We make pallet racking and supply it, with the vehicles that run in it, to warehouse integrators. We need a four-way shuttle: it drives under a pallet, lifts it, carries it along a storage lane, and continues at right angles along the cross aisle without turning.

1. Volume: 100 vehicles a year.
2. Payload: 1500 kg on a 1200 × 1000 mm pallet, its long side across the lane.
3. Lane rails: running ledges 60 mm wide inside continuous side walls 1000 mm apart; the walls stop where the aisle crosses. Pallets stand 210 mm above the ledges. Pass under them and lift them clear, each with at least 15 mm to spare.
4. Aisle rails: unbroken heads 50 mm wide, inner edges 1076 mm apart, level with the lane ledges. The ledges have gaps of up to 40 mm beside them.
5. Speed: at least 1.1 m/s empty and 0.7 m/s loaded. Lifting a pallet and changing direction may take 3 s each.
6. Hoist between levels: length at most 1300 mm, own mass at most 450 kg.
7. Power: 48 V battery and at most 1500 W of installed drive power. Three hours between charges, with half the time driving loaded, a quarter driving empty and a quarter standing.
8. Charging: our station stands at a lane's end. Its two sprung contacts lie on the lane's centre line, 86 and 124 mm above the ledges, and give 20 A.
9. Safety: indoor, dry, fenced racking to EN 528. Detect obstacles in all four directions. A stop control on the vehicle to stop category 1 of IEC 60204-1.
10. Recovery and service: a dead vehicle can be towed out with its pallet. The battery comes out from above with the body in place.

Our shop welds, machines, cuts and folds sheet, and paints. Regular suppliers offer castings, forgings, extrusions, moulded plastics and rubber, gears, springs, heat treatment, plating and electronics.

# The design

**What the rails and the pallet demand**

1. Load cases. I estimate the vehicle at 360 kg, so the gross load is (1500 + 360) × 9.81 = 18.2 kN. Four aisle wheels carry 4.56 kN each, and eight lane wheels 2.28 kN each, if they share evenly. On a rigid chassis they may not, so I size the lane axles for 4.56 kN.

2. Height. In the lane, the lowered strips stand 189 mm above the rail and the raised ones 229 mm. That puts them 21 mm under the pallet, then 19 mm above its shelf. Wheels, lift and drives must all fit under a 188 mm deck.

**Two sets of wheels, one of which moves**

3. The four aisle wheels move and the eight lane wheels stay on the chassis. Moving the lane set instead would mean moving eight wheels and their chains. The aisle wheels sit in pairs on two carriers with a 30 mm stroke. On the aisle rails, the lane wheels hang 12 mm clear. In the lane, the aisle flanges hang 11 mm clear.

4. There are eight lane wheels because of the 40 mm gaps. A 130 mm wheel would drop 65 − √(65² − 20²) = 3 mm into one. While one pair crosses, the other three pairs carry.

5. Guidance. Flanges guide the vehicle in the aisle. In the lane, four rollers stand 992 mm apart over their outsides, leaving 4 mm a side.

**Lifting 1500 kg inside that height**

6. Two camshafts do both the lifting and the wheel change. Hydraulic cylinders would fit: 3.7 kN a corner at 160 bar needs only an 18 mm bore. They lose because an off-centre pallet needs the corners synchronised, and leakage lets the height drift. One camshaft turn gives four states at 90° steps: aisle empty, lane empty, lane loaded, aisle loaded. Each state lies 3° inside a dwell, so height doesn't depend on the exact stopping angle.

7. Lift torque. The cam rises 40 mm over 84°, at most 32 mm per radian. With about 40 kg of strips, 15.1 kN × 0.032 m = 485 N m for both shafts. The 19:31 gears bring this to 297 N m, or about 350 N m with friction. The 250:1 reducer is rated at 450 N m. The wheel change needs less: 18.2 kN × 0.024 m = 440 N m at the shafts.

8. Load path. With a pallet in the aisle, force passes from lift cam to change cam over about 53 mm of shaft, so little of it bends the chassis. The camshafts are 42CrMo4; cams and gears are case-hardened 16MnCr5. Three idler gears make the shafts turn against each other, so each rising cam's side thrust opposes its strip's tilting moment.

9. Strips. A plain 114 × 12 mm strip would sag about 16 mm between its followers and lose most of the 19 mm of clearance. A 40 × 30 mm beam welded beneath cuts this to 0.7 mm. Both are S355.

10. Carriers. Each is a 15 mm S235 plate on two 25 mm posts. The cams press it down and two springs raise it. At the top of the stroke the springs still give 2 × 176 N against roughly 200 N of carrier weight.

**One travel motor for both directions**

11. The 1500 W limit allows 750 W for lifting and 750 W for travel. Two 375 W travel motors, one per direction, would leave little spare: 1950 kg, the most that the brief allows, at 2% rolling resistance and 0.7 m/s takes about 335 W with losses. One motor drives all twelve wheels, and the idle set spins free.

12. Travel torque. At 2% resistance, a loaded vehicle needs 365 N × 0.065 m = 24 N m. The motor gives 2.39 × 16 × 0.9 = 34 N m rated and 102 N m peak. Peak torque accelerates the load at about 0.65 m/s². Top speed is 187.5 rpm × π × 0.13 m = 1.28 m/s; control holds it to 0.8 m/s under load.

13. Transmission. An 08B chain on each side links four lane wheels. Two more chains drive lengthwise shafts, whose telescopic cardan shafts follow the carriers. Their angle runs from 10° with the wheels down to 3° with them up.

14. Wheels. Polyurethane is cast onto turned aluminium hubs. The wheels overhang, so each axle runs in a sealed double-row taper bearing. The worst lane axle sees 4.56 kN × 48 mm = 219 N m, or 83 MPa at 30 mm diameter. Fatigue at its keyway, 5.5 mm from the bearing, has still to be worked out.

**Power, leads and stopping**

15. The supply runs from a 30 Ah lithium iron phosphate battery through a 60 A fuse, isolator and contactor to two servo drives. Motors and sensors all sit on the chassis or hood, so no cable crosses a moving joint. The hood's leads end in one plug under the hatch.

16. The stop button brakes both drives. Two seconds later, a safety relay removes torque and closes the brakes. A socket at each end takes 24 V from outside to release the travel brake for towing. The vehicle never turns, so a rear socket alone would be out of reach in every lane where the front faces the aisle.

**Making 100 a year**

- Chassis: laser-cut S235 plates, dowelled and screwed. They need no pattern, and each bulkhead's bearing seats are bored in one set-up.
- Hood: laser-cut and folded 2 and 3 mm sheet with a 4 mm deck, welded. Bends stay straight and open to the press brake.
- Shafts, hubs and housings: turned, with ground bearing seats on the shafts. Long shafts start as bright bar and are turned only at their ends.
- Gears: hobbed, case-hardened, then ground in the bore.
- Lugs, brackets and seats: flat laser blanks. Post holes are reamed after welding, so upper and lower holes line up.
- Bought: motors, reducers, cardan shafts, chains, bearings, cam followers, battery, controls and sensors.

**Assembly and service**

1. Screw the chassis together. Set the strip guides loosely on the base.
2. Fit idler gears, both gearmotors and the aisle shafts.
3. Fit half shafts, lane axles, sprockets, chains and wheels.
4. Slide in the camshafts, then add gears and cams with all keyways up.
5. Fit aisle chains, cardan shafts, carriers, posts, springs and aisle wheels.
6. Fit electrics, battery and leads, then chain skids and guards.
7. Lower the hood, screw it down and plug it in.
8. Lower the strips. Tighten their guides from below once the posts have aligned them, then close the hatch.

For service, 12 screws release the hatch. The 362 mm wide battery passes the 366 mm opening. Removing the hood means drawing out the strips first.

**Check against the brief**

- Volume, 100 a year: met; no process needs a larger series.
- Payload, 1500 kg: to be tested. Lift torque and strip sag are shown with the load shared evenly, but an uneven rail or an off-centre pallet puts more on one aisle wheel. Its axle, bearing and tyre must be calculated for that before release.
- Pallet clearance, 15 mm: met for a flat pallet, with 21 mm below and about 18 mm above after the strips' sag. The loaded pallet's own sag may take only 6 and 3 mm of that; we must ask the buyer for it.
- Lane and aisle rails: met, with 4 and 2 mm play a side. Gap crossing is to be tested, and so is stopping within 4 mm at a junction, which the aisle flanges need to come down beside their rails and the guide rollers to enter between the lane's walls.
- Speed: met, 1.28 m/s empty and 0.8 m/s loaded.
- Lift and direction change, 3 s: met, each about 2 s at 44°/s plus ramps.
- Length, 1300 mm: met, 1170 mm over the aisle wheels.
- Mass, 450 kg: 360 kg estimated; to be weighed.
- 48 V and 1500 W: met.
- Three hours: to be tested. About 1300 Wh usable at an estimated 320 W gives 4 h.
- Charging contacts: met at 86 and 124 mm, with the vehicle on its lane wheels. The leads (6 mm²) and plug contacts (40 A) suit the station's 20 A. They are on the front only, and the vehicle never turns, so it must be put into the racking with its front toward the station.
- Obstacle detection: one sensor faces each way; to be tested.
- Stop category 1: provided for; to be tested, as is the whole vehicle against EN 528. The only stop button is on the rear face; we have to agree with the buyer whether the front needs one.
- Towing: to be tested, and missed with the lift stuck halfway through a change. In a lane, whichever end faces the aisle has a socket that releases the travel brake. In the aisle both sockets face the lanes and must be reached round the corner, past an aisle wheel: 275 mm in from the right side, 444 mm from the left. That is to be tested too.
- Battery from above: met, with 2 mm to spare a side.

Weak spots, all still open:

- Aisle tyres carry 4562 / (130 × 45.5) = 0.77 N/mm², and 0.81 N/mm² on one side when the vehicle runs 2 mm off centre. Both are near the limit for cast polyurethane, so the tyre supplier must confirm the grade or offer a harder one.
- Guard screw heads pass only 4 mm above rail level in the lane. Flatter heads are needed if the buyer's rail joints can stand that high.
- The half shafts' short sprocket keys are highly loaded if one side takes all the peak torque: 6.8 kN on 8 × 3 mm is 283 N/mm². They need a longer hub and key, or a lower torque limit.
- The lift has no hand crank, so a failure halfway through a change needs repair on the spot, and the brief's towing is missed. It needs a hand drive and a lift brake release that can be reached from either side under the pallet, as the ends then face the lanes, and the drive must hold the load while the brake is open; gearing and access have to be worked out.
- Cams and chains can be reached from below, which only fenced racking allows. Trials outside the racking need a fence too, and repairs need the isolator locked off. How the fence's gates stop the vehicle is still to be asked.

To the buyer: the model that follows still lacks the lift's hand drive and the lift brake's release. We shouldn't release the vehicle for production until both are in it and the open points are settled.

design.py (build123d, millimetres) builds the pieces and their assembly, and ends with product, the parts list, where each made piece names the folder of its shop programs. Its other words: bodies: what moves as one, the first standing still; joins: how the copies of a body hold; joints: a tree, each at 0 in the pose drawn; loops: pins that close a linkage; couples: gears, screws, belts and cables; followers: pushed along until they touch; rolls: how it runs on the floor; springs: their two ends; cables: drawn only; order: each copy with the way it comes from, and how far; show: about six seconds of the product at work; along: threaded on before the wire is fixed; carries: the load of its use; yearly: how many are made in a year; spec: the ratings, loads, sizes and flows of such a product; drives: what moves each axis; tools: tool points with their payload. Part 1 of 4:

FILE: design.py
"""Four-way pallet shuttle for 1500 kg. X runs along the cross aisle, Y along the storage lane."""

import math

from build123d import *


# Hood
WIDTH, LENGTH = 980, 1100
SKIRT_Z, DECK_Z = 52, 207
SKIN_T, SKIN_BEND_R, DECK_T = 3, 3, 4
BEVEL = 24
FACET_X, FACET_ANGLE = 444, 25
ARCH_R, ARCH_Z = 72, 100
SIDE_ARCH_R = 70
WINDOW_X, WINDOW_Z, WINDOW_SIZE = 103, 126, (56, 28)
SLOT_X, SLOT_Z, SLOT_SIZE = 427, 177, (12, 32)
EYE_SIZE = (22, 12)
SIDE_EYE, CORNER_EYE = (452, 30), (419, 519)
TROUGH_W, TROUGH_Z, TROUGH_T = 124, 192, 2
HATCH_SIZE, HATCH_Y, HATCH_EDGE, HATCH_GAP = (410, 880), 50, 11, 0.6
HATCH_PITCH = (165, 215)
PRY_NOTCH = (24, 5)  # in the hatch's rear edge
LEDGE_LAP, LEDGE_W, LEDGE_T, HOOD_HOLE = 16, 22, 6, 6.6
HOOK_X, HOOK_Y, HOOK_SIZE, HOOK_ARM = 184, (-400, -275, 0, 140, 310), (38, 11, 4), 4
CAM_BERTH = 34  # the front hooks and the hood's leads stand this far further in where they pass the lift cams
SIDE_HOOK_X, SIDE_HOOK_Y, HOOK_ROOT = 353, (110, 290, 440), 12
SHELF_X, SHELF_Z, SHELF_SIZE = 123, 110, (122, 32, 4)
SHELF_HOLES = [(-35, 0), (-5, 0), (24, 0), (48, 0)]
TAB_SIZE, EYE_BODY, EYE_PITCH, EYE_HOLE_Z = (34, 19, 3), (31, 11, 18), 25.4, 4
CHARGE_SIZE, CHARGE_Z, CHARGE_SCREW_X, CHARGE_CBORE, CHARGE_EDGE = (96, 77, 12), 124, 29, (12, 7.5), 1
CONTACT_SIZE, CONTACT_Y, CONTACT_SUNK, CONTACT_PLAY = (75, 16, 5), 19, 4.5, 0.2
CHARGE_OPENING, SLEEVE_D, SLEEVE_COLLAR, CABLE_LUG = (30, 60), 9, (11.6, 1), (1, -11, 9)
CONTACT_COLLAR, CONTACT_FLOAT, SPRING_WASHER_T = (14, 7), 0.2, 1.2
LASER_SIZE, SCANNER_SIZE, READER_SIZE = (40, 18, 10), (58, 31, 1), (111, 26, 62)
ANTENNA_S, ANTENNA_Z, ANTENNA_D = 17, 78, 10
PANEL_D, BUTTON_AT, LAMP_AT = 22.4, (62, 165), (46, 84)  # rear face, cut-outs to IEC 60947-5-1
FRONT_RESCUE_AT = (215, 84)  # between the sensor shelf and the change follower's stud
ISOLATOR_Z, ISOLATOR_WINDOW = 158, 60

# Wheels
TREAD_D, WHEEL_FLANGE_D, WHEEL_FLANGE_W = 130, 144, 9
HUB_D, AISLE_W, HUB_BOSS_D, HUB_BOSS_L = 114, 58, 46, 8
LANE_W, RIM_FLANGE, RIM_GROOVE, RIM_GROOVE_PITCH = 40, (136, 5), (4, 1.5), 11
HUB_FACE_R, HUB_FACE_DEPTH, HUB_WEB = 47, 1.5, 12
HUB_WINDOW_AT, HUB_WINDOW_R, HUB_WINDOWS, HUB_CORNER_R = 42, 10, 6, 2.2
HUB_PIN_AT, HUB_PIN_D = 44, 3
HUB_HOLLOW = (26, 48)
CAP_D, CAP_T, CAP_SEAT_D, CAP_SUNK = 38, 6, 38.6, 7
AISLE_X, AISLE_Z, AISLE_KEY_ANGLE = 343, WHEEL_FLANGE_D / 2, {-1: 90, 1: 110}
LANE_Y, LANE_Z, TRAVEL_Z = (-405, -240, 240, 405), 84, 82  # the lane wheels, and the axes of the travel gearbox
ROLLER_AT, ROLLER_D, ROLLER_W = (475, 528), 42, 14

# Bearings, keys and wheel cartridges
BEARING_6206, BEARING_6008, BEARING_3206, WHEEL_BEARING = (30, 62, 16), (40, 68, 15), (30, 62, 23.8), (30, 62, 51)
BEARING_GRIP, RING_GRIP, BEARING_FLOAT, LEAD_IN = 0.01, 0.01, 0.3, 0.5  # housings to M7, shafts to k5
RING_CORNER, SUPPORT_WASHER = 1, (42, 2.5)  # ISO 15 and DIN 988
SHAFT_D, STUB_D, SLIP, KEY_FLOAT = 30, 20, 0.02, 0.5
HOUSING_D, HOUSING_FLANGE_D, HOUSING_FLANGE_T, HOUSING_PCD = 72, 106, 14, 88
HOUSING_LIP_D, HOUSING_LIP_T, HOUSING_CBORE = 55, 4, (14, 8)
SEAT_U = 8
CIRCLIP_GROOVE = (65, 2.15)  # DIN 472 for a 62 bore
AXLE_COLLAR_D, STUB_L = 40, 30
KEYS = {19: (6, 6, 3.5, 2.8), 20: (6, 6, 3.5, 2.8), 30: (8, 7, 4, 3.3), 40: (12, 8, 5, 3.3)}  # DIN 6885: width, height, shaft and hub depth
AISLE_KEY, LANE_KEY, SHORT_KEY, LONG_KEY, STUB_KEY, PINION_KEY, CAMSHAFT_KEY, CHANGE_KEY = 45, 50, 16, 36, 25, 50, 90, 20

# Chassis
BASE_Z, BASE_T, BASE_Y, TONGUE_X, TONGUE_Y = 40, 10, 458, 165, 494
BASE_WINDOWS = [((0, 228), (280, 176)), ((-120, -198), (100, 220))]  # closed by the battery and the tray
TOW_AT, TOW_D = (70, 470), 22
SIDE_X, SIDE_T, SIDE_Y, SIDE_LOW, SIDE_ARM_Y, SIDE_ARM_H = 403, 10, 468, 28, 494, 16
BULKHEAD_Y, BULKHEAD_T, BULKHEAD_WINDOW, BULKHEAD_WINDOW_Z = 345, 20, (300, 84), 110
FRAME_SCREW_Z, DOWEL_Z, FRAME_THREAD, DOWEL, DOWEL_DEPTH = (56, 130, 174), (92, 152), 18, (10, 24), 15
BASE_SCREW_X, EDGE_SCREW_Y, EDGE_THREAD = (100, 280, 368), (60, 180, 300, 430), 12
CLAMP_HOLES, LIFTING_X, LIFTING_THREAD, EYEBOLT_ROOM = [(298, 120), (50, 54)], 70, 22, 60  # M12 for eyebolts to DIN 580, whose rings are 54 across
CARDAN_WINDOW, BEAM_NOTCH = (100, 50, 84), (46, 27)
HOOD_SCREW_X, HOOD_THREAD = (245, 329), 12
GROMMET_X, GROMMET_Z, HIGH_GROMMET_Z, GROMMET_HOLE = 190, 76, 160, 32
SIDE_NOTCH_Y, SIDE_NOTCH = 30, (90, 14)
LUG_T, BRACKET_Z, BRACKET_LAP, TOP_LUG_Z, LUG_WALL, ROLLER_WALL = 10, 41, 18, 190, 20, 13
STAND_T, STAND_THREAD = 12, 12
GUARD_T, GUARD_Y, GUARD_SCREW_Y, GUARD_THREAD = 2, 490, (-460, -322.5, -120, 120, 322.5, 460), 10
GUARD_NOTCH, GUARD_FLARE = (46, 90), (SIDE_LOW + 4, 130)  # clears a wheel by less than a finger

# Travel drive
CHAIN_08B = (12.7, 8.51, 7.75, 17, 11.8)  # ISO 606: pitch, roller, inner and outer width, plate height
TRAVEL_TEETH, TENSIONER_TEETH, SPROCKET_L, SPROCKET_HUB_D, TRAVEL_TOOTH_W = 17, 12, 20, 46, 7.2
TRAVEL_RATIO, MOTOR_NM, MOTOR_RPM = 16, 2.39, 3000
AISLE_SHAFT_Z, SHAFT_BAR_D = 116, 32
SPROCKET_Y, SHAFT_END_Y = 58, 120
BLOCK_T, BLOCK_R, BLOCK_FOOT, BLOCK_SCREW_X, BLOCK_SLIDE = 20, 36, (114, 15), 46, 4
WRAP_IDLER, SLOTTED_IDLER, RETURN_IDLER, LANE_SLOT = (304, 112), (96, 131), (240, 154), (-8, 6)  # y and z beside the lane wheels
AISLE_IDLER, AISLE_SLOT, IDLER_STAND, IDLER_STAND_PITCH = (80, 132), (-3, 15), (44, 126), 28
SKID_X, SKID_SIZE, SKID_NOSE_R, SKID_ARCH, SKID_ARCH_R, SKID_PITCH = 197, (116, 14, 20), 5, (82, 9), 4.5, 98
IDLER_FLANGE, BLOCK_WASHER = (28, 4), (16, 3.8, 1.6)  # both bridge a slot; the washer is ISO 7089
CARDAN_D, CARDAN_HUB_L, CARDAN_CROSS, CARDAN_SLIDE = 42, 32, 46, [-30, 50]
GEARBOX_SIDE, GEARBOX_SCREWS, GEARBOX_MOTOR_Y, GEARBOX_PAD, GEARBOX_PAD_Y = 90, (70, 70), -150, (100, 150), 25
BEVEL_CONE, CROSS_SHAFT_D = (20, 29), 25
MOTOR_SIDE, MOTOR_L, MOTOR_PILOT, MOTOR_PCD, MOTOR_SHAFT = 80, 149, 70, 90, (19, 35)
MOTOR_KEY_U, INPUT_D, INPUT_L = 20, 32, 60

# Lift and wheel change
STRIP_X, STRIP_SIZE, STRIP_Z = 287, (114, 1030, 12), 196
CHEQUER_PITCH, CHEQUER_SIZE, CHEQUER_DEPTH, CHEQUER_ROWS = 35, (30, 6), 1, 29  # milled, not rolled
STRIP_EYE_PITCH = (86, 990)  # M8 for the eyebolts that draw a strip out
CARRIER_Y, CARRIER_T, CARRIER_LOW, CARRIER_TOP, CARRIER_EAR = 496, 15, 30, 155, (110, 20)
CARRIER_NOTCH, CARRIER_RELIEF = (100, 45), 3  # clear of the isolator and the corner brackets
LIFT_STROKE, CHANGE_STROKE = 40, 30
CAM_X, CAM_Z, FOLLOWER_D, FOLLOWER_STUD = 244, 122, 32, (12, 12, 25)  # stud: diameter, plain shank and length
LIFT_BASE_R, CHANGE_BASE_R = 34, 26
LANE_EMPTY, LANE_LOADED, AISLE_LOADED, DWELL, FOOT_BLEND, NOSE_BLEND = 90, 180, 270, 3, 0.1, 0.2  # camshaft angles of the states
LIFT_CAM_Y, LIFT_CAM_T, CHANGE_CAM_Y, CHANGE_CAM_T, CAM_GAP = 428, 16, 473, 20, 2
CAMSHAFT_D, CAMSHAFT_BAR_D, SPACER_D, CAM_LIP = 40, 45, 54, 61
MODULE, PRESSURE_ANGLE, BACKLASH, CAM_TEETH, PINION_TEETH, IDLER_TEETH = 4, 20, 0.15, 31, 19, 24
ROOT_FORM = [(0.75, 0.59), (0.95, 0.53), (1.15, 0.41), (1.25, 0.19)]  # depth and half gap that a hob leaves, in modules
GEAR_PLANE, CAM_GEAR_W, GEAR_W, GEAR_HUB_D, PINION_Y, PINION_L, PIN_COLLAR = 18, 30, 32, 58, 359, 56, 6
LIFT_RATIO, REDUCER_NM, REDUCER_PEAK_NM, PINION_CAP_D = 250, 450, 700, 48
REDUCER_D, REDUCER_L, REDUCER_PILOT, REDUCER_PCD, REDUCER_CBORE = 130, 172, 80, 110, (18, 11)
SWITCH_R, SWITCH_HOLE, SWITCH_L, SWITCH_GAP = 46, 12.5, 60, 2
FLAG_R, FLAG_T, FLAG_ANGLE = 52, 5, 45
POST_D, PRESS, BUSH_D, BUSH_L, WIPER_T = 25, 0.04, 30, 25, 4
POST_PLAY, POST_FLOAT = 0.2, 0.5
POST_AT, POST_HEAD, SLIDER_W, SLIDER_Z, SLIDER_L = (433, 492), (30, 3), 40, 53, 102
GUIDE_Y, GUIDE_D, GUIDE_H, GUIDE_FLANGE, GUIDE_PCD, GUIDE_SPIGOT = 295, 38, 123, (80, 12), 62, 5
GUIDE_FLOAT, GUIDE_BUSH_Z, NIPPLE_Z = 0.5, (28, 94), 73  # the housings float on the base plate until the posts have set them
STRIP_POST_L, BEAM_SIZE, BEAM_STEP_Y, BEAM_END_H, BEAM_STEP_R = 168, (40, 812, 30), 360, 10, 5
FOLLOWER_LUG_T, FOLLOWER_LUG_H, LUG_SCREW_X = 18, 42, 17.5
SPRING_AT, SPRING_D, SPRING_WIRE, SPRING_L, SPRING_FREE, SPRING_COILS = (120, 472), 30, 3.5, 96, 168, 19
SPRING_SEAT_W, SPRING_GUIDE = 44, (20, 4.5, 140)

# Electrics
BATTERY_AT, BATTERY_SIZE, BATTERY_SCREWS = (0, 228), (320, 216, 148), (342, 160)
TRAY_AT, TRAY_SIZE, TRAY_SCREWS = (-120, -198), (144, 276, 6), [(-55, -128), (-55, 128), (12, -128), (12, 128)]
RAIL_X, RAIL_L, RAIL_SCREW_Y = -22, 236, 111
DRIVE_X, DRIVE_Y, DRIVE_SIZE, DRIVE_SCREW_Y = 50, 68, (40, 108, 100), 60
BOARD_AT, BOARD_SIZE, BOARD_PITCH, BOARD_POST = (70, 408), (150, 80, 1.6), 70, 10
SENSOR_SOCKETS, COIL_SOCKETS = [(16 * k - 56, 24) for k in range(8)], [(x, -24) for x in (-55, -35, -15)]
SUPPLY_SOCKET, HEADER, RESCUE_SOCKET = (52, -24), (0, 4), (0, -24)
CONTACTOR_AT, FUSE_AT, HOOD_SOCKET_AT, SWITCHGEAR_PITCH = (-132, 425), (-110, 98), (-52, 412), 64
CONTACTOR_SIZE, FUSE_SIZE, HOOD_SOCKET_SIZE, HOOD_PLUG_H, TERMINAL_X = (48, 48, 70), (48, 26, 36), (52, 44, 50), 35, 15
ISOLATOR_Y, ISOLATOR_D, ISOLATOR_PITCH, ISOLATOR_STAND, ISOLATOR_REACH = 462, 42, 78, (96, 150), 62
BATTERY_PLUG, BATTERY_PLUG_Z, DRIVE_PLUG_Y, DRIVE_PLUG_H, RAIL_PLUG_X, MOTOR_PLUGS = (16, 50, 30), 120, 32, 10, 37, (-80, -109)

PITCH = {3: 0.5, 4: 0.7, 5: 0.8, 6: 1, 8: 1.25, 10: 1.5, 12: 1.75}
CLEARANCE = {3: 3.4, 4: 4.5, 5: 5.5, 6: 6.6, 8: 9, 10: 11}
SINK = 2.24  # ISO 10642 head, in diameters

# Sizes that follow
SIDES = (-1, 1)
CORNERS = [(sx, sy) for sy in SIDES for sx in SIDES]
FACE_Y, SIDE_FACE_X, CARRIER_FACE_Y = LENGTH / 2, SIDE_X + SIDE_T, CARRIER_Y + CARRIER_T
FACET_DEPTH = (WIDTH / 2 - FACET_X) * math.tan(math.radians(FACET_ANGLE))
SEAT_6206, SEAT_6008 = BEARING_6206[1] - BEARING_GRIP, BEARING_6008[1] - BEARING_GRIP
FRONT_BEARING_U, REAR_BEARING_U = SEAT_U - BEARING_6206[2], SEAT_U - WHEEL_BEARING[2]
AISLE_SEAT, LANE_SEAT = HUB_BOSS_L + AISLE_W - CAP_SUNK, HUB_BOSS_L + LANE_W - CAP_SUNK
AXLE_BACK_U = REAR_BEARING_U - HOUSING_LIP_T - 1
AISLE_AXLE_U, LANE_AXLE_U, HALF_SHAFT_U = SEAT_U + AISLE_SEAT - 1, SEAT_U + SPROCKET_L + LANE_SEAT - 1, SEAT_U + SPROCKET_L - 0.5
GEARBOX_Z, CROSS_SHOULDER_X = TRAVEL_Z - GEARBOX_SIDE / 2, GEARBOX_SIDE / 2 + 1
JOINT_X = CROSS_SHOULDER_X + 1 + CARDAN_CROSS
LANE_CHAIN_U = SEAT_U + SPROCKET_L - TRAVEL_TOOTH_W / 2
BLOCK_Y = SPROCKET_Y + 2 * SPROCKET_L
LEDGE_Z = DECK_Z - DECK_T - LEDGE_T
BULKHEAD_FACE_Y, BULKHEAD_TOP = BULKHEAD_Y + BULKHEAD_T, TROUGH_Z - TROUGH_T
LIFT_CAM_END, CHANGE_CAM_END, LUG_FACE_Y = LIFT_CAM_Y + LIFT_CAM_T, CHANGE_CAM_Y + CHANGE_CAM_T, LIFT_CAM_Y - CAM_GAP
CAMSHAFT_END_Y = CHANGE_CAM_END - 1
REDUCER_X = CAM_X - MODULE * (CAM_TEETH + PINION_TEETH) / 2
IDLER_GEAR_X = [REDUCER_X - MODULE * ((PINION_TEETH + IDLER_TEETH) / 2 + k * IDLER_TEETH) for k in range(3)]
CAM_GEAR_L, SPACER_L = LIFT_CAM_Y - BULKHEAD_FACE_Y, CHANGE_CAM_Y - LIFT_CAM_END
AISLE_CHAIN_Y = [SPROCKET_Y + k * SPROCKET_L + TRAVEL_TOOTH_W / 2 for k in (0, 1)]
LIFT_FOLLOWER_Z = CAM_Z + LIFT_BASE_R + FOLLOWER_D / 2
CHANGE_FOLLOWER_Z = CAM_Z - CHANGE_BASE_R - CHANGE_STROKE - FOLLOWER_D / 2
CARRIER_X = POST_AT[0] - SLIDER_W / 2
CARRIER_POST_L = TOP_LUG_Z + LUG_T - BRACKET_Z + POST_FLOAT


def polar(r, degrees, centre=(0, 0)):
    return (centre[0] + r * math.cos(math.radians(degrees)), centre[1] + r * math.sin(math.radians(degrees)))


def square(pcd, centre=(0, 0)):
    return [polar(pcd / 2, 45 + 90 * k, centre) for k in range(4)]


def grid(size, centre=(0, 0)):
    return [(centre[0] + sx * size[0] / 2, centre[1] + sy * size[1] / 2) for sx, sy in CORNERS]


def pair(pitch, centre):
    return [(centre[0], centre[1] + s * pitch / 2) for s in SIDES]


def abreast(pitch, centre):
    return [(centre[0] + s * pitch / 2, centre[1]) for s in SIDES]


def both_sides(*points):
    return [(s * x, y) for x, y in points for s in SIDES]


GUIDES = [(sx * STRIP_X, sy * GUIDE_Y) for sx, sy in CORNERS]
SPRINGS = [(sx * SPRING_AT[0], sy * SPRING_AT[1]) for sx, sy in CORNERS]
GUIDE_SCREWS = [p for c in GUIDES for p in square(GUIDE_PCD, c)]
BLOCK_SCREWS = [p for sx in SIDES for p in grid((2 * BLOCK_SCREW_X, 2 * BLOCK_Y + BLOCK_T), (sx * AISLE_X, 0))]
TRAY_HOLES = [(TRAY_AT[0] + x, TRAY_AT[1] + y) for x, y in TRAY_SCREWS]
SWITCHGEAR_SCREWS = [p for c in (CONTACTOR_AT, FUSE_AT, HOOD_SOCKET_AT) for p in abreast(SWITCHGEAR_PITCH, c)]
BOARD_HOLES = [(k * BOARD_PITCH, s * BOARD_PITCH / 2) for s in SIDES for k in (-1, 0, 1)]
BOARD_SCREWS = [(BOARD_AT[0] + x, BOARD_AT[1] + y) for x, y in BOARD_HOLES]
BASE_THREADS = {10: SPRINGS, 8: BLOCK_SCREWS + grid(BATTERY_SCREWS, BATTERY_AT), 6: TRAY_HOLES, 5: SWITCHGEAR_SCREWS, 3: BOARD_SCREWS}
BULKHEAD_MIDDLE = BULKHEAD_Y + BULKHEAD_T / 2
BASE_SCREWS = [p for sy in SIDES for x in BASE_SCREW_X for p in both_sides((x, sy * BULKHEAD_MIDDLE))]
STAND_FACES = [(sx * AISLE_IDLER[0], y - LANE_CHAIN_U) for sx, y in zip(SIDES, AISLE_CHAIN_Y)] + [(0, ISOLATOR_Y)]
STAND_SCREWS = [p for (x, y), pitch in zip(STAND_FACES, (IDLER_STAND_PITCH, IDLER_STAND_PITCH, ISOLATOR_PITCH)) for p in abreast(pitch, (x, y - STAND_T / 2))]
SKIDS = [(sx * SKID_X, y) for sx, y in zip(SIDES, AISLE_CHAIN_Y)]
SKID_SCREWS = [p for centre in SKIDS for p in abreast(SKID_PITCH, centre)]
BASE_COUNTERSINKS = {8: BASE_SCREWS, 6: STAND_SCREWS, 5: SKID_SCREWS}
SIDE_COUNTERSINKS = {10: both_sides(*[(BULKHEAD_MIDDLE, z) for z in FRAME_SCREW_Z]), 5: both_sides(*[(y, BASE_Z - BASE_T / 2) for y in EDGE_SCREW_Y])}
SIDE_DOWELS = both_sides(*[(BULKHEAD_MIDDLE, z) for z in DOWEL_Z])
LANE_IDLERS = both_sides(WRAP_IDLER, SLOTTED_IDLER, RETURN_IDLER)
GROMMETS = both_sides((GROMMET_X, GROMMET_Z)) + [(GROMMET_X, HIGH_GROMMET_Z)]
PIN_BORES = [(x, CAM_Z) for x in IDLER_GEAR_X]
SIDE_BORES = [(y, LANE_Z) for y in LANE_Y] + [(0, TRAVEL_Z)]
CARRIER_BORES = [(sx * AISLE_X, AISLE_Z) for sx in SIDES]
CAM_BORES = [(sx * CAM_X, CAM_Z) for sx in SIDES]
SWITCH_HOLES = [(sx * CAM_X, CAM_Z - SWITCH_R) for sx in SIDES]
FLAG_Y = BULKHEAD_FACE_Y + SPACER_L
SWITCH_TIP = FLAG_Y - SWITCH_GAP - BULKHEAD_Y
HOOD_HOLES = [sx * x for sx in SIDES for x in HOOD_SCREW_X]
HATCH_SCREWS = [(k * HATCH_PITCH[0], s * (HATCH_SIZE[1] / 2 - HATCH_EDGE)) for s in SIDES for k in (-1, 0, 1)]
HATCH_SCREWS += [(s * (HATCH_SIZE[0] / 2 - HATCH_EDGE), k * HATCH_PITCH[1]) for s in SIDES for k in (-1, 0, 1)]
LUG_SCREWS = [(sx * LUG_SCREW_X, sy * (LUG_FACE_Y - FOLLOWER_LUG_T / 2)) for sx, sy in CORNERS]
STRIP_SCREWS, STRIP_EYES = pair(2 * GUIDE_Y, (0, 0)) + LUG_SCREWS, grid(STRIP_EYE_PITCH)
TRAY_THREADS = pair(2 * RAIL_SCREW_Y, (RAIL_X, 0)) + [p for s in SIDES for p in pair(2 * DRIVE_SCREW_Y, (DRIVE_X, s * DRIVE_Y))]
TAB_THREADS = [(s * EYE_PITCH / 2, EYE_HOLE_Z) for s in SIDES]
CONTACTS, CHARGE_SCREWS = pair(2 * CONTACT_Y, (0, 0)), [(s * CHARGE_SCREW_X, 0) for s in SIDES]
BOTTOM = (Align.CENTER, Align.CENTER, Align.MIN)
TOP = (Align.CENTER, Align.CENTER, Align.MAX)


# Sketches and features that several pieces share
def half_section(profile):
    """The section of a turned piece, from (diameter, z) points."""
    with BuildSketch(Plane.XZ) as section:
        Polygon(*[(d / 2, z) for d, z in profile], align=None)
    return section.sketch


def turned(profile):
    with BuildPart() as piece:
        revolve(half_section(profile))
    return piece.part


def ring_profile(bore, outside, length, edge=LEAD_IN):
    return [(bore + 2 * edge, 0), (outside - 2 * edge, 0), (outside, edge), (outside, length - edge), (outside - 2 * edge, length), (bore + 2 * edge, length), (bore, length - edge), (bore, edge)]


def shaft_profile(start, *steps, edge=LEAD_IN):
    """Steps of (diameter, end z) from start, with a lead-in on both ends."""
    points, z = [(0, start), (steps[0][0] - 2 * edge, start)], start + edge
    for d, end in steps:
        points, z = points + [(d, z), (d, end)], end
    return points[:-1] + [(d, z - edge), (d - 2 * edge, z), (0, z)]


def drill_depth(d, depth):
    return depth + 3 * PITCH[d]


def tapped_hole(d, depth):
    """A blind thread, into -z."""
    with BuildPart() as hole:
        Cylinder(d / 2, depth, align=TOP)
        Cylinder((d - PITCH[d]) / 2, drill_depth(d, depth), align=TOP)
    return hole.part


def idler_slot(centre, travel):
    """For an M10 stud that moves up and down from centre."""
    with BuildSketch() as slot:
        with Locations((centre[0], centre[1] + sum(travel) / 2)):
            SlotCenterToCenter(travel[1] - travel[0], CLEARANCE[10], rotation=90)
    return slot.sketch


def lead_in(d, z):
    """The chamfer on the mouth of a bore that opens upward at z."""
    return turned([(0, z), (0, z - LEAD_IN), (d, z - LEAD_IN), (d + 2 * LEAD_IN, z)])


def keyed_bore(d):
    """A bore with its keyway toward +X."""
    w, _, _, depth = KEYS[d]
    with BuildSketch() as bore:
        Circle(d / 2)
        Rectangle(d / 2 + depth, w, align=(Align.MIN, Align.CENTER))
    return bore.sketch


def key_seat(d, z, length):
    """The outline of a closed keyway on the +X side of a shaft, at its floor."""
    w, _, depth, _ = KEYS[d]
    with BuildSketch(Plane((d / 2 - depth, 0, z), x_dir=(0, 0, 1), z_dir=(1, 0, 0))) as seat:
        SlotOverall(length, w)
    return seat.sketch


def arc_outline(arcs):
    with BuildSketch() as outline:
        with BuildLine():
            for arc in arcs:
                ThreePointArc(*arc)
        make_face()
    return outline.sketch


def sheet_section(points, t, r):
    """A bent sheet whose outside runs through the points, turning left at each bend."""
    points = [Vector(p) for p in points]
    normals = [(b - a).normalized().rotate(Axis.Z, 90) for a, b in zip(points, points[1:])]
    inner = [p + (m + n) * (t / (1 + m.dot(n))) for p, m, n in zip(points, normals[:1] + normals, normals + normals[-1:])]
    with BuildSketch() as section:
        with BuildLine():
            FilletPolyline(*points, radius=r + t)
            FilletPolyline(*inner, radius=r)
            Line(points[0], inner[0])
            Line(points[-1], inner[-1])
        make_face()
    return section.sketch


def pitch_radius(teeth, chain):
    return chain[0] / 2 / math.sin(math.pi / teeth)


def tip_radius(teeth, chain):
    return round(2 * pitch_radius(teeth, chain) + 0.6 * chain[1]) / 2


def sprocket_arcs(teeth, chain):
    """Tooth form to ISO 606: a roller seat, flanks struck from the neighbouring rollers, and the tip."""
    pitch, seat, step = chain[0], 0.51 * chain[1], 360 / teeth
    r, tip, flank = pitch_radius(teeth, chain), tip_radius(teeth, chain), chain[0] - 0.51 * chain[1]
    swing = math.degrees(math.acos((r * r + flank * flank - tip * tip) / (2 * r * flank)))
    chord = 90 - step / 2
    rise = [polar(flank, step + 180 + chord + f * (swing - chord), polar(r, step)) for f in (0, 0.5, 1)]
    fall = [(x, -y) for x, y in rise[::-1]]
    turned = lambda p, a: tuple(Vector(p).rotate(Axis.Z, a))[:2]
    tooth = [fall, [fall[2], (r - seat, 0), rise[0]], rise, [rise[2], polar(tip, step / 2), turned(fall[0], step)]]
    return [[turned(p, k * step) for p in arc] for k in range(teeth) for arc in tooth]


def gear_arcs(teeth):
    """Involute teeth with rounded roots, the first on +X. The tips stand just outside the blank."""
    r, step = MODULE * teeth / 2, 360 / teeth
    base, tip, form = r * math.cos(math.radians(PRESSURE_ANGLE)), r + 1.05 * MODULE, r - 0.5 * MODULE
    roll = lambda radius: math.tan(math.acos(base / radius)) - math.acos(base / radius)
    half = lambda radius: math.degrees((math.pi * MODULE / 2 - BACKLASH) / (2 * r) + roll(r) - roll(radius))
    side = [(radius, half(radius)) for radius in (tip, (tip + r) / 2, r, (r + form) / 2, form)]
    side += [(r - deep * MODULE, step / 2 - math.degrees(gap * MODULE / (r - deep * MODULE))) for deep, gap in ROOT_FORM]
    tooth = side + [(side[-1][0], step / 2)] + [(radius, step - angle) for radius, angle in side[::-1]] + [(tip, step)]
    points = [polar(radius, angle + k * step) for k in range(teeth) for radius, angle in tooth]
    return [(points + points[:1])[k : k + 3] for k in range(0, len(points), 2)]


def cam_arcs(base, stroke, rise_from, rise_to, follower_at):
    """A plate cam that rises between two shaft angles, and falls again half a turn later: even speed between parabolic ramps."""
    span, peak, steps = rise_to - rise_from - 2 * DWELL, 1 / (1 - (FOOT_BLEND + NOSE_BLEND) / 2), 20

    def point(start, f, way):
        high = f if way > 0 else 1 - f
        foot, nose = min(high / FOOT_BLEND, 1), min((1 - high) / NOSE_BLEND, 1)
        s = peak * (high - FOOT_BLEND * foot * (2 - foot) / 2 - NOSE_BLEND * (1 - nose) ** 2 / 2)
        r, slope = base + FOLLOWER_D / 2 + stroke * s, way * stroke * peak * min(foot, nose) / math.radians(span)
        angle = follower_at - start - DWELL - f * span
        return polar(-FOLLOWER_D / 2, angle + math.degrees(math.atan2(slope, r)), polar(r, angle))

    up, down = ([point(rise_from + turn, k / steps, way) for k in range(steps + 1)] for turn, way in ((0, 1), (180, -1)))
    middle = follower_at - (rise_from + rise_to) / 2
    points = up + [polar(base + stroke, middle - 90)] + down + [polar(base, middle + 90), up[0]]
    return [points[k : k + 3] for k in range(0, len(points) - 1, 2)]


def chain_path(wheels, grow=0):
    """The line round (x, y, radius) wheels, anticlockwise; a negative radius is a wheel outside the loop."""
    runs = []
    for a, b in zip(wheels, wheels[1:] + wheels[:1]):
        span = math.dist(a[:2], b[:2])
        runs.append(math.degrees(math.atan2(b[1] - a[1], b[0] - a[0]) + math.asin((a[2] - b[2]) / span)) - 90)
    with BuildLine() as path:
        for k, (a, b) in enumerate(zip(wheels, wheels[1:] + wheels[:1])):
            wrap = (runs[k] - runs[k - 1]) % math.copysign(360, a[2])
            ThreePointArc(*[polar(a[2] + grow, runs[k - 1] + f * wrap, a) for f in (0, 0.5, 1)])
            Line(polar(a[2] + grow, runs[k], a), polar(b[2] + grow, runs[k], b))
    return path.wire()


# Chassis: flat plates, machined one by one, then dowelled and screwed together
def base_outline(stock=0):
    with BuildSketch() as plate:
        Rectangle(2 * (SIDE_X + stock), 2 * BASE_Y)
        RectangleRounded(2 * TONGUE_X, 2 * TONGUE_Y, 10)
        with Locations(*GUIDES):
            Circle(GUIDE_D / 2 + GUIDE_FLOAT, mode=Mode.SUBTRACT)
        with Locations(*GUIDE_SCREWS):
            Circle(8 / 2 + GUIDE_FLOAT, mode=Mode.SUBTRACT)
        with GridLocations(2 * TOW_AT[0], 2 * TOW_AT[1], 2, 2):
            Circle(TOW_D / 2, mode=Mode.SUBTRACT)
        for centre, size in BASE_WINDOWS:
            with Locations(centre):
                RectangleRounded(*size, 15, mode=Mode.SUBTRACT)
    return plate.sketch


def gearbox_pad():
    with BuildSketch() as pad:
        with Locations((0, GEARBOX_PAD_Y)):
            RectangleRounded(*GEARBOX_PAD, 8)
    return pad.sketch


def make_base_plate():
    with BuildPart() as plate:
        extrude(base_outline(), BASE_T)
        extrude(Pos(0, 0, BASE_T) * gearbox_pad(), GEARBOX_Z - BASE_Z, mode=Mode.SUBTRACT)
        for d, points in BASE_THREADS.items():
            with Locations(*points):
                Hole(d / 2)
        with Locations(*grid(GEARBOX_SCREWS)):
            Hole(CLEARANCE[8] / 2)
        for d, points in BASE_COUNTERSINKS.items():
            with Locations(*[Location(p, (180, 0, 0)) for p in points]):
                CounterSinkHole(CLEARANCE[d] / 2, SINK * d / 2, BASE_T, 90)
        with Locations(*[Location((sx * SIDE_X, y, BASE_T / 2), (0, sx * 90, 0)) for sx in SIDES for y, _ in SIDE_COUNTERSINKS[5]]):
            add(tapped_hole(5, EDGE_THREAD), mode=Mode.SUBTRACT)
    return plate.part


def side_outline():
    top = DECK_Z - SKIN_T
    with BuildSketch() as plate:
        with Locations((0, SIDE_LOW)):
            Rectangle(2 * SIDE_Y, top - SIDE_LOW, align=(Align.CENTER, Align.MIN))
            Rectangle(2 * SIDE_ARM_Y, BRACKET_Z + LUG_T - SIDE_LOW, align=(Align.CENTER, Align.MIN))
        with Locations((0, top - SIDE_ARM_H / 2)):
            Rectangle(2 * SIDE_ARM_Y, SIDE_ARM_H)
        fillet([v for v in plate.vertices() if abs(abs(v.X) - SIDE_Y) < 0.1], 3)
        with Locations(*both_sides(WRAP_IDLER, RETURN_IDLER)):
            Circle(CLEARANCE[10] / 2, mode=Mode.SUBTRACT)
        add([idler_slot(p, LANE_SLOT) for p in both_sides(SLOTTED_IDLER)], mode=Mode.SUBTRACT)
        with Locations(*both_sides((SIDE_NOTCH_Y, top))):  # open, so that the hood's leads lift out with it
            RectangleRounded(SIDE_NOTCH[0], 2 * SIDE_NOTCH[1], 5, mode=Mode.SUBTRACT)
    return plate.sketch


def make_side_plate():
    with BuildPart() as plate:
        extrude(side_outline(), SIDE_T)
        with Locations(*SIDE_BORES):
            Hole(HOUSING_D / 2)
            add(lead_in(HOUSING_D, SIDE_T), mode=Mode.SUBTRACT)
            with Locations(*square(HOUSING_PCD)):
                Hole(8 / 2)
        for d, points in SIDE_COUNTERSINKS.items():
            with Locations(*[(*p, SIDE_T) for p in points]):
                CounterSinkHole(CLEARANCE[d] / 2, SINK * d / 2, counter_sink_angle=90)
        with Locations(*SIDE_DOWELS):
            Hole(DOWEL[0] / 2)
        with Locations(*[Location((y, SIDE_LOW, SIDE_T / 2), (90, 0, 0)) for y in GUARD_SCREW_Y]):
            add(tapped_hole(5, GUARD_THREAD), mode=Mode.SUBTRACT)
    return plate.part


def bulkhead_outline(geared, stock=0):
    with BuildSketch() as plate:
        with Locations((0, BULKHEAD_TOP)):
            Rectangle(2 * (SIDE_X + stock), BULKHEAD_TOP - BASE_Z + stock, align=(Align.CENTER, Align.MAX))
        with Locations(*both_sides((AISLE_X, CARDAN_WINDOW[0]))):
            SlotOverall(CARDAN_WINDOW[2], CARDAN_WINDOW[1], rotation=90, mode=Mode.SUBTRACT)
        with Locations(*both_sides((STRIP_X, BULKHEAD_TOP))):
            RectangleRounded(BEAM_NOTCH[0], 2 * BEAM_NOTCH[1], 4, mode=Mode.SUBTRACT)
        if not geared:
            with Locations(*GROMMETS):
                Circle(GROMMET_HOLE / 2, mode=Mode.SUBTRACT)
            with Locations((0, BULKHEAD_WINDOW_Z)):
                RectangleRounded(*BULKHEAD_WINDOW, 20, mode=Mode.SUBTRACT)
    return plate.sketch


# Blind threads in a bulkhead's edges: size, depth, places, and the way in.
BULKHEAD_THREADS = [
    (5, HOOD_THREAD, [(x, BULKHEAD_TOP) for x in HOOD_HOLES], (0, -1, 0)),
    (12, LIFTING_THREAD, both_sides((LIFTING_X, BULKHEAD_TOP)), (0, -1, 0)),
    (8, FRAME_THREAD, both_sides(*[(x, BASE_Z) for x in BASE_SCREW_X]), (0, 1, 0)),
    *[(10, FRAME_THREAD, [(sx * SIDE_X, z) for z in FRAME_SCREW_Z], (-sx, 0, 0)) for sx in SIDES],
]


def bulkhead(geared):
    with BuildPart() as plate:
        extrude(bulkhead_outline(geared), BULKHEAD_T)
        with Locations(*[(*p, BULKHEAD_T) for p in CAM_BORES]):
            CounterBoreHole(CAM_LIP / 2, SEAT_6008 / 2, BEARING_6008[2] + BEARING_FLOAT)
            add(lead_in(SEAT_6008, 0), mode=Mode.SUBTRACT)
        with Locations(*both_sides(*CLAMP_HOLES)):
            Hole(CLEARANCE[8] / 2)
        if geared:
            with Locations((REDUCER_X, CAM_Z, BULKHEAD_T)):
                Hole(REDUCER_PILOT / 2)
                with Locations(*square(REDUCER_PCD)):
                    CounterBoreHole(CLEARANCE[10] / 2, REDUCER_CBORE[0] / 2, REDUCER_CBORE[1])
            with Locations(*PIN_BORES):
                Hole(SHAFT_D / 2)
                add(lead_in(SHAFT_D, BULKHEAD_T), mode=Mode.SUBTRACT)
        else:
            with Locations(*SWITCH_HOLES):
                Hole(SWITCH_HOLE / 2)
        for d, depth, points, way in BULKHEAD_THREADS:
            with Locations(*[Plane((*p, BULKHEAD_T / 2), z_dir=-Vector(way)) for p in points]):
                add(tapped_hole(d, depth), mode=Mode.SUBTRACT)
        with Locations(*[Plane((sx * SIDE_X, z, BULKHEAD_T / 2), z_dir=(sx, 0, 0)) for sx in SIDES for z in DOWEL_Z]):
            Cylinder(DOWEL[0] / 2, DOWEL_DEPTH, align=TOP, mode=Mode.SUBTRACT)
    return plate.part


def make_gear_bulkhead():
    return bulkhead(True)


def make_bulkhead():
    return bulkhead(False)


def stand_outline(size, opening):
    with BuildSketch() as plate:
        Rectangle(*size, align=(Align.CENTER, Align.MIN))
        fillet(plate.vertices().group_by(Axis.Y)[-1], 12)
        add(opening, mode=Mode.SUBTRACT)
    return plate.sketch


def stand(outline, pitch, threads=()):
    """Stands on the base plate, and is screwed from below."""
    with BuildPart() as plate:
        extrude(outline, STAND_T)
        with Locations(*[Location((*p, STAND_T / 2), (90, 0, 0)) for p in abreast(pitch, (0, 0))]):
            add(tapped_hole(6, STAND_THREAD), mode=Mode.SUBTRACT)
        for p in threads:
            with Locations(p):
                Hole(5 / 2)
    return plate.part


def tensioner_stand_outline():
    return stand_outline(IDLER_STAND, idler_slot((0, AISLE_IDLER[1] - BASE_Z), AISLE_SLOT))


def make_tensioner_stand():
    return stand(tensioner_stand_outline(), IDLER_STAND_PITCH)


ISOLATOR_THREADS = abreast(ISOLATOR_PITCH, (0, ISOLATOR_Z - BASE_Z))


def isolator_stand_outline():
    return stand_outline(ISOLATOR_STAND, Pos(0, ISOLATOR_Z - BASE_Z) * Circle(ISOLATOR_D / 2 + 0.5))


def make_isolator_stand():
    return stand(isolator_stand_outline(), ISOLATOR_PITCH, ISOLATOR_THREADS)


def bracket_outline():
    """Lies under the post and carries the guide roller."""
    (px, py), (rx, ry), wall = POST_AT, ROLLER_AT, ROLLER_WALL
    with BuildSketch() as plate:
        Polygon((SIDE_FACE_X, SIDE_Y - BRACKET_LAP), (px - 4, SIDE_Y - BRACKET_LAP), (px + LUG_WALL - 3, SIDE_Y + 2), (px + LUG_WALL - 3, py - 12), (rx + wall, ry - 22), (rx + wall, ry + wall), (rx - 29, ry + wall), (SIDE_FACE_X, py + LUG_WALL), align=None)
        fillet([v for v in plate.vertices() if v.X > SIDE_FACE_X + 1], 4)
    return plate.sketch


def make_corner_bracket():
    with BuildPart() as plate:
        extrude(bracket_outline(), LUG_T)
        with Locations(POST_AT):
            Hole(POST_D / 2)
        with Locations(ROLLER_AT):
            Hole(10 / 2)
    return plate.part


def post_lug_outline():
    px, py = POST_AT
    with BuildSketch() as plate:
        Polygon((SIDE_FACE_X, py - 52), (px, py - 52), (px + LUG_WALL, py - 12), (px + LUG_WALL, py + 18), (SIDE_FACE_X, py + 18), align=None)
        fillet([v for v in plate.vertices() if v.X > SIDE_FACE_X + 1], 4)
    return plate.sketch


def make_post_lug():
    with BuildPart() as plate:
        extrude(post_lug_outline(), LUG_T)
        with Locations(POST_AT):
            Hole(POST_D / 2)
    return plate.part


# Hood
def facet_plane(sx):
    """On the outside of a front corner facet: X runs outward from the bend, Y up."""
    way = Vector(sx * math.cos(math.radians(FACET_ANGLE)), math.sin(math.radians(FACET_ANGLE)), 0)
    return Plane((sx * FACET_X, -FACE_Y, 0), x_dir=way, z_dir=way.cross(Vector(0, 0, 1)))


END_SECTION = [(-WIDTH / 2, FACET_DEPTH - FACE_Y), (-FACET_X, -FACE_Y), (FACET_X, -FACE_Y), (WIDTH / 2, FACET_DEPTH - FACE_Y)]
COVER_SECTION = [(WIDTH / 2, SKIRT_Z), (WIDTH / 2, DECK_Z - BEVEL), (WIDTH / 2 - BEVEL, DECK_Z), (STRIP_X + TROUGH_W / 2, DECK_Z)]
TROUGH_HALF = TROUGH_W / 2 + TROUGH_T
TROUGH_SECTION = [(-TROUGH_HALF, DECK_Z - DECK_T), (-TROUGH_HALF, BULKHEAD_TOP), (TROUGH_HALF, BULKHEAD_TOP), (TROUGH_HALF, DECK_Z - SKIN_T)]


def end_plate(front):
    """Drawn at the front; the rear one is turned round, so its slot changes sides."""
    slant = 1 / math.cos(math.radians(FACET_ANGLE))
    end, bevel = (WIDTH / 2 - FACET_X) * slant, (WIDTH / 2 - BEVEL - FACET_X) * slant
    with BuildPart() as plate:
        plan = sheet_section(END_SECTION, SKIN_T, SKIN_BEND_R)
        extrude(Pos(0, 0, SKIRT_Z) * plan, DECK_Z - SKIRT_Z, dir=(0, 0, 1))
        with BuildSketch(Plane.XZ.offset(FACE_Y)):
            with Locations(*[(sx * AISLE_X, 0) for sx in SIDES]):
                SlotCenterToCenter(2 * ARCH_Z, 2 * ARCH_R, rotation=90)
            with Locations(*[(sx * STRIP_X, DECK_Z) for sx in SIDES]):
                RectangleRounded(TROUGH_W, 2 * (DECK_Z - TROUGH_Z), TROUGH_T)
            with Locations(*[(sx * WINDOW_X, WINDOW_Z) for sx in SIDES]):
                RectangleRounded(*WINDOW_SIZE, 1.5)
            with Locations((SLOT_X if front else -SLOT_X, SLOT_Z)):
                RectangleRounded(*SLOT_SIZE, 1.5)
            if front:
                with Locations((0, CHARGE_Z)):
                    RectangleRounded(*CHARGE_OPENING, 5)
                    with GridLocations(2 * CHARGE_SCREW_X, 0, 2, 1):
                        Circle(CLEARANCE[6] / 2)
                with Locations(FRONT_RESCUE_AT):
                    Circle(PANEL_D / 2)
            else:
                with Locations(*both_sides(BUTTON_AT, LAMP_AT)):
                    Circle(PANEL_D / 2)
                with Locations((0, ISOLATOR_Z)):
                    Circle(ISOLATOR_WINDOW / 2)
        extrude(amount=-SKIN_T, mode=Mode.SUBTRACT)
        for sx in SIDES:
            with BuildSketch(facet_plane(sx)):
                Polygon((bevel, DECK_Z), (end, DECK_Z - BEVEL), (end + 1, DECK_Z - BEVEL), (end + 1, DECK_Z + 1), (bevel, DECK_Z + 1), align=None)
                if front and sx > 0:
                    with Locations((ANTENNA_S, ANTENNA_Z)):
                        Circle(ANTENNA_D / 2 + 0.2)
            extrude(amount=2 * SKIN_T, both=True, mode=Mode.SUBTRACT)
    return plate.part


def make_front_plate():
    return end_plate(True)


def make_rear_plate():
    return end_plate(False)


def side_cover(eyes):
    """Outer deck, bevel and side wall in one sheet, drawn on the right; its ends follow the corner facets."""
    edge, inside = WIDTH / 2, FACE_Y - SKIN_T
    tangent = (SKIN_BEND_R + SKIN_T) * math.tan(math.radians(22.5))
    knee = FACET_X - SKIN_T * math.tan(math.radians(FACET_ANGLE / 2)) - 1
    reach = lambda x: inside - (x - knee) * math.tan(math.radians(FACET_ANGLE))
    deck_end, bevel_l = edge - BEVEL - tangent, BEVEL * math.sqrt(2)
    upper, lower = reach(edge - BEVEL + tangent / math.sqrt(2)), reach(edge - 1)
    with BuildPart() as cover:
        section = sheet_section(COVER_SECTION, SKIN_T, SKIN_BEND_R)
        extrude(Plane.XZ * section, inside, both=True)
        with BuildSketch(Plane.XY.offset(DECK_Z)):
            Polygon((knee, inside), (deck_end, reach(deck_end)), (deck_end, upper), (edge + 1, upper), (edge + 1, FACE_Y), (knee, FACE_Y), align=None)
            mirror(about=Plane.XZ)
            for x, y, turn in eyes:
                with Locations((x, y)):
                    RectangleRounded(*EYE_SIZE, 1.5, rotation=turn)
        extrude(amount=-BEVEL / 2, mode=Mode.SUBTRACT)
        with BuildSketch(Plane((edge - BEVEL, 0, DECK_Z), x_dir=(1, 0, -1), z_dir=(1, 0, 1))):
            Polygon((tangent, upper), (bevel_l - tangent, lower), (DECK_Z, lower), (DECK_Z, FACE_Y), (tangent, FACE_Y), align=None)
            mirror(about=Plane.XZ)
        extrude(amount=DECK_Z, both=True, mode=Mode.SUBTRACT)
        with BuildSketch(Plane.YZ.offset(edge)):
            with Locations(*[(y, 0) for y in LANE_Y]):
                SlotCenterToCenter(2 * LANE_Z, 2 * SIDE_ARCH_R, rotation=90)
            with Locations((0, WINDOW_Z)):  # for the obstacle sensor that looks along the aisle
                RectangleRounded(*WINDOW_SIZE, 1.5)
        extrude(amount=-SKIN_T, mode=Mode.SUBTRACT)
    return cover.part


def make_right_cover():
    return side_cover([(*SIDE_EYE, 90), *[(CORNER_EYE[0], sy * CORNER_EYE[1], 0) for sy in SIDES]])


def make_left_cover():
    return side_cover([(SIDE_EYE[0], -SIDE_EYE[1], 90)])


def make_trough():
    half, floor, stud_end = TROUGH_HALF, BULKHEAD_TOP, LUG_FACE_Y - FOLLOWER_STUD[2]
    with BuildPart() as trough:
        section = sheet_section(TROUGH_SECTION, TROUGH_T, TROUGH_T)
        extrude(Plane.XZ * section, FACE_Y - SKIN_T, both=True)
        with BuildSketch(Plane.XY.offset(floor)):
            RectangleRounded(BEAM_SIZE[0] + 6, BEAM_SIZE[1] + 6, 3)
            with Locations(*[(-half, sy * (stud_end + LIFT_CAM_END) / 2) for sy in SIDES]):
                RectangleRounded(2 * (half + 2 * LUG_SCREW_X), LIFT_CAM_END - stud_end + 2 * CAM_GAP, 3)
            with Locations(*[(x - STRIP_X, sy * BULKHEAD_MIDDLE) for x in HOOD_SCREW_X for sy in SIDES]):
                Circle(HOOD_HOLE / 2)
        extrude(amount=CAM_Z + LIFT_BASE_R + LIFT_STROKE - floor, mode=Mode.SUBTRACT)
    return trough.part


GUARD_SECTION = [(SIDE_X - 6, SIDE_LOW - GUARD_T), (WIDTH / 2, SIDE_LOW - GUARD_T), (WIDTH / 2, SKIRT_Z - 2)]


def make_chain_guard():
    """Closes the room of a lane chain from below and from the side, between the wheels."""
    rise = SKIRT_Z - GUARD_FLARE[0]
    with BuildPart() as guard:
        extrude(Plane.XZ * sheet_section(GUARD_SECTION, GUARD_T, GUARD_T), GUARD_Y, both=True)
        with BuildSketch():
            with Locations(*[(WIDTH / 2, y) for y in LANE_Y]):
                RectangleRounded(2 * GUARD_NOTCH[0], GUARD_NOTCH[1], 5)
            with Locations(*[(SIDE_X + SIDE_T / 2, y) for y in GUARD_SCREW_Y]):
                Circle(CLEARANCE[5] / 2)
        extrude(amount=SKIRT_Z, mode=Mode.SUBTRACT)
        with BuildSketch(Plane.YZ.offset(WIDTH / 2)):
            with Locations(*[(y, GUARD_FLARE[0]) for y in LANE_Y]):
                Polygon(*[(s * w / 2, z) for s, w, z in ((-1, GUARD_NOTCH[1], 0), (1, GUARD_NOTCH[1], 0), (1, GUARD_FLARE[1], rise), (-1, GUARD_FLARE[1], rise))], align=None)
        extrude(amount=-GUARD_T, mode=Mode.SUBTRACT)
    return guard.part


def make_deck_frame():
    with BuildPart() as frame:
        with BuildSketch():
            Rectangle(2 * STRIP_X - TROUGH_W, LENGTH - 2 * SKIN_T)
            with Locations((0, HATCH_Y)):
                RectangleRounded(HATCH_SIZE[0] + 2 * HATCH_GAP, HATCH_SIZE[1] + 2 * HATCH_GAP, 4 + HATCH_GAP, mode=Mode.SUBTRACT)
        extrude(amount=DECK_T)
    return frame.part


def ledge_outline():
    with BuildSketch() as ledge:
        RectangleRounded(HATCH_SIZE[0] + LEDGE_LAP, HATCH_SIZE[1] + 2 * LEDGE_LAP, 4)
        RectangleRounded(HATCH_SIZE[0] - 2 * LEDGE_W, HATCH_SIZE[1] - 2 * LEDGE_W, 8, mode=Mode.SUBTRACT)
        with Locations(*both_sides((LIFTING_X, -BULKHEAD_MIDDLE - HATCH_Y))):  # the front eyebolts turn here
            Circle(EYEBOLT_ROOM / 2, mode=Mode.SUBTRACT)
    return ledge.sketch


def make_hatch_ledge():
    with BuildPart() as ledge:
        extrude(ledge_outline(), LEDGE_T)
        with Locations(*HATCH_SCREWS):
            Hole(5 / 2)
    return ledge.part


def make_loom_hook():
    """Hangs under the ledge or a cover, and keeps the hood's leads off chains and gears."""
    (w, h, t), arm = HOOK_SIZE, HOOK_ARM
    with BuildPart() as hook:
        with BuildSketch():
            Polygon((0, 0), (0, -h), (w, -h), (w, -arm), (w - arm, -arm), (w - arm, arm - h), (HOOK_ROOT, arm - h), (HOOK_ROOT, 0), align=None)
            fillet([v for v in vertices() if v.Y < -1], 1)
        extrude(amount=t)
    return hook.part


def hatch_outline():
    with BuildSketch() as hatch:
        RectangleRounded(*HATCH_SIZE, 4)
        with Locations((HATCH_PITCH[0] / 2, HATCH_SIZE[1] / 2)):
            RectangleRounded(PRY_NOTCH[0], 2 * PRY_NOTCH[1], 2, mode=Mode.SUBTRACT)
    return hatch.sketch


def make_hatch():
    with BuildPart() as hatch:
        extrude(hatch_outline(), DECK_T)
        with Locations(*[(*p, DECK_T) for p in HATCH_SCREWS]):
            CounterSinkHole(CLEARANCE[5] / 2, SINK * 5 / 2, counter_sink_angle=90)
    return hatch.part


def make_sensor_shelf():
    with BuildPart() as shelf:
        Box(*SHELF_SIZE)
        with Locations(*SHELF_HOLES):
            Hole(CLEARANCE[4] / 2)
    return shelf.part

def tab_outline():
    with BuildSketch() as tab:
        Rectangle(*TAB_SIZE[:2], align=(Align.CENTER, Align.MIN))
    return tab.sketch


def make_sensor_tab():
    with BuildPart() as tab:
        extrude(tab_outline(), TAB_SIZE[2])
        with Locations(*TAB_THREADS):
            Hole(3 / 2)
    return tab.part


def contact_outline(grow=0):
    with BuildSketch() as contact:
        RectangleRounded(CONTACT_SIZE[0] + 2 * grow, CONTACT_SIZE[1] + 2 * grow, 2 + grow)
    return contact.sketch


def charge_outline():
    with BuildSketch() as block:
        RectangleRounded(*CHARGE_SIZE[:2], 4)
    return block.sketch


def make_charging_block():
    top = CHARGE_SIZE[2]
    with BuildPart() as block:
        extrude(charge_outline(), top)
        chamfer(block.edges().group_by(Axis.Z)[-1], CHARGE_EDGE)
        for p in CONTACTS:
            extrude(Pos(*p, top) * contact_outline(CONTACT_PLAY), -CONTACT_SUNK, mode=Mode.SUBTRACT)
        with Locations(*CONTACTS):
            Hole(SLEEVE_D / 2)
        with Locations(*[(*p, top) for p in CHARGE_SCREWS]):
            CounterBoreHole(SLEEVE_D / 2, CHARGE_CBORE[0] / 2, CHARGE_CBORE[1])
    return block.part


def make_charging_contact():
    with BuildPart() as contact:
        extrude(contact_outline(), CONTACT_SIZE[2])
        with Locations((0, 0, CONTACT_SIZE[2])):
            CounterSinkHole(CLEARANCE[5] / 2, SINK * 5 / 2, counter_sink_angle=90)
    return contact.part


CONTACT_BACK = -CONTACT_FLOAT - CONTACT_COLLAR[1]
CONTACT_SLEEVE = [(CLEARANCE[5], CONTACT_BACK), (CONTACT_COLLAR[0], CONTACT_BACK), (CONTACT_COLLAR[0], -CONTACT_FLOAT), (SLEEVE_D - 0.2, -CONTACT_FLOAT), (SLEEVE_D - 0.2, CHARGE_SIZE[2] - CONTACT_SUNK), (CLEARANCE[5], CHARGE_SIZE[2] - CONTACT_SUNK)]


def make_contact_sleeve():
    """Contact, sleeve and lug are clamped metal on metal; the block lies free between contact and collar."""
    return turned(CONTACT_SLEEVE)


# Wheels and their cartridges; z runs outward from the plate that carries them
def hub_window():
    with BuildSketch() as window:
        with Locations((HUB_WINDOW_AT, 0)):
            Circle(HUB_WINDOW_R)
            Rectangle(HUB_WINDOW_R, 2 * HUB_WINDOW_R, align=(Align.MIN, Align.CENTER), mode=Mode.SUBTRACT)
        fillet([v for v in window.vertices() if abs(v.Y) > 1], HUB_CORNER_R)
    return window.sketch


HUB_WINDOW_ANGLES = [30 + k * 360 / HUB_WINDOWS for k in range(HUB_WINDOWS)]
HUB_PINS = [polar(HUB_PIN_AT, 120 * k) for k in range(3)]
AISLE_WHEEL, LANE_WHEEL = (AISLE_W, True), (LANE_W, False)  # width, and whether it has a flange


def rim_grooves(width):
    return range(HUB_BOSS_L + width - RIM_GROOVE_PITCH, HUB_BOSS_L + RIM_FLANGE[1], -RIM_GROOVE_PITCH)[::-1]


def rim_profile(width, flanged):
    """The tyre's seat: grooves key it, and a metal flange backs the flange that guides."""
    back, (d, t), (wide, deep) = HUB_BOSS_L, RIM_FLANGE, RIM_GROOVE
    grooves = [p for z in rim_grooves(width) for p in ((HUB_D, z), (HUB_D - 2 * deep, z), (HUB_D - 2 * deep, z + wide), (HUB_D, z + wide))]
    return [*([(d, back), (d, back + t), (HUB_D, back + t)] if flanged else [(HUB_D, back)]), *grooves, (HUB_D, back + width)]


def hub_profile(width, flanged):
    end = HUB_BOSS_L + width
    face = [(2 * HUB_FACE_R, end), (2 * HUB_FACE_R, end - HUB_FACE_DEPTH), (CAP_SEAT_D, end - HUB_FACE_DEPTH), (CAP_SEAT_D, end - CAP_SUNK), (SHAFT_D, end - CAP_SUNK)]
    return [(SHAFT_D + 1, 0), (HUB_BOSS_D - 1, 0), (HUB_BOSS_D, 0.5), (HUB_BOSS_D, HUB_BOSS_L), *rim_profile(width, flanged), *face, (SHAFT_D, 0.5)]


def wheel_hub(width, flanged):
    with BuildPart() as hub:
        revolve(half_section(hub_profile(width, flanged)))
        with BuildSketch(Plane.XY.offset(HUB_BOSS_L)):
            Circle(HUB_HOLLOW[1])
            Circle(HUB_HOLLOW[0], mode=Mode.SUBTRACT)
        extrude(amount=width - HUB_WEB, mode=Mode.SUBTRACT)
        for angle in HUB_WINDOW_ANGLES:
            extrude(Rot(0, 0, angle) * hub_window(), HUB_BOSS_L + width, mode=Mode.SUBTRACT)
        with Locations(*HUB_PINS):
            Hole(HUB_PIN_D / 2)
        extrude(keyed_bore(SHAFT_D), HUB_BOSS_L + width, mode=Mode.SUBTRACT)
    return hub.part


def make_aisle_hub():
    return wheel_hub(*AISLE_WHEEL)


def make_wheel_hub():
    return wheel_hub(*LANE_WHEEL)


def tyre_profile(width, flanged):
    back, end, edge = HUB_BOSS_L, HUB_BOSS_L + width, 1.5
    flange = [(WHEEL_FLANGE_D - 2, back), (WHEEL_FLANGE_D, back + 1), (WHEEL_FLANGE_D, back + WHEEL_FLANGE_W - 2), (TREAD_D, back + WHEEL_FLANGE_W)]
    return [*(flange if flanged else [(TREAD_D - 2 * edge, back), (TREAD_D, back + edge)]), (TREAD_D, end - edge), (TREAD_D - 2 * edge, end), *rim_profile(width, flanged)[::-1]]


def make_aisle_tyre():
    return turned(tyre_profile(*AISLE_WHEEL))


def make_lane_tyre():
    return turned(tyre_profile(*LANE_WHEEL))


def cap_profile(d):
    return [(CLEARANCE[8], 0), (d, 0), (d, CAP_T - 0.5), (d - 1, CAP_T), (SINK * 8, CAP_T), (CLEARANCE[8], CAP_T - (SINK * 8 - CLEARANCE[8]) / 2)]


def make_end_cap():
    return turned(cap_profile(CAP_D))


def make_pinion_cap():
    return turned(cap_profile(PINION_CAP_D))


def housing_profile(seat):
    back, bore, spigot, (groove, wide) = seat - HOUSING_LIP_T, SEAT_6206, HOUSING_D - 0.05, CIRCLIP_GROOVE
    outside = [(spigot - 2, back), (spigot, back + 1), (spigot, 0), (HOUSING_FLANGE_D, 0), (HOUSING_FLANGE_D, HOUSING_FLANGE_T - 0.5), (HOUSING_FLANGE_D - 1, HOUSING_FLANGE_T)]
    inside = [(bore + 2, HOUSING_FLANGE_T), (bore, HOUSING_FLANGE_T - 1), (bore, SEAT_U + wide), (groove, SEAT_U + wide), (groove, SEAT_U), (bore, SEAT_U), (bore, seat), (HOUSING_LIP_D, seat), (HOUSING_LIP_D, back)]
    return outside + inside


def flanged_housing(seat):
    with BuildPart() as housing:
        revolve(half_section(housing_profile(seat)))
        with Locations(*[(*p, HOUSING_FLANGE_T) for p in square(HOUSING_PCD)]):
            CounterBoreHole(CLEARANCE[8] / 2, HOUSING_CBORE[0] / 2, HOUSING_CBORE[1])
    return housing.part


def make_wheel_housing():
    return flanged_housing(REAR_BEARING_U)


def make_shaft_housing():
    return flanged_housing(FRONT_BEARING_U)


# Each shaft: its profile, its keyways (diameter, middle, length) and its tapped ends.
AISLE_KEY_U, LANE_KEY_U, SHORT_KEY_U = SEAT_U + AISLE_SEAT / 2, SEAT_U + (SPROCKET_L + LANE_SEAT) / 2, SEAT_U + SPROCKET_L / 2
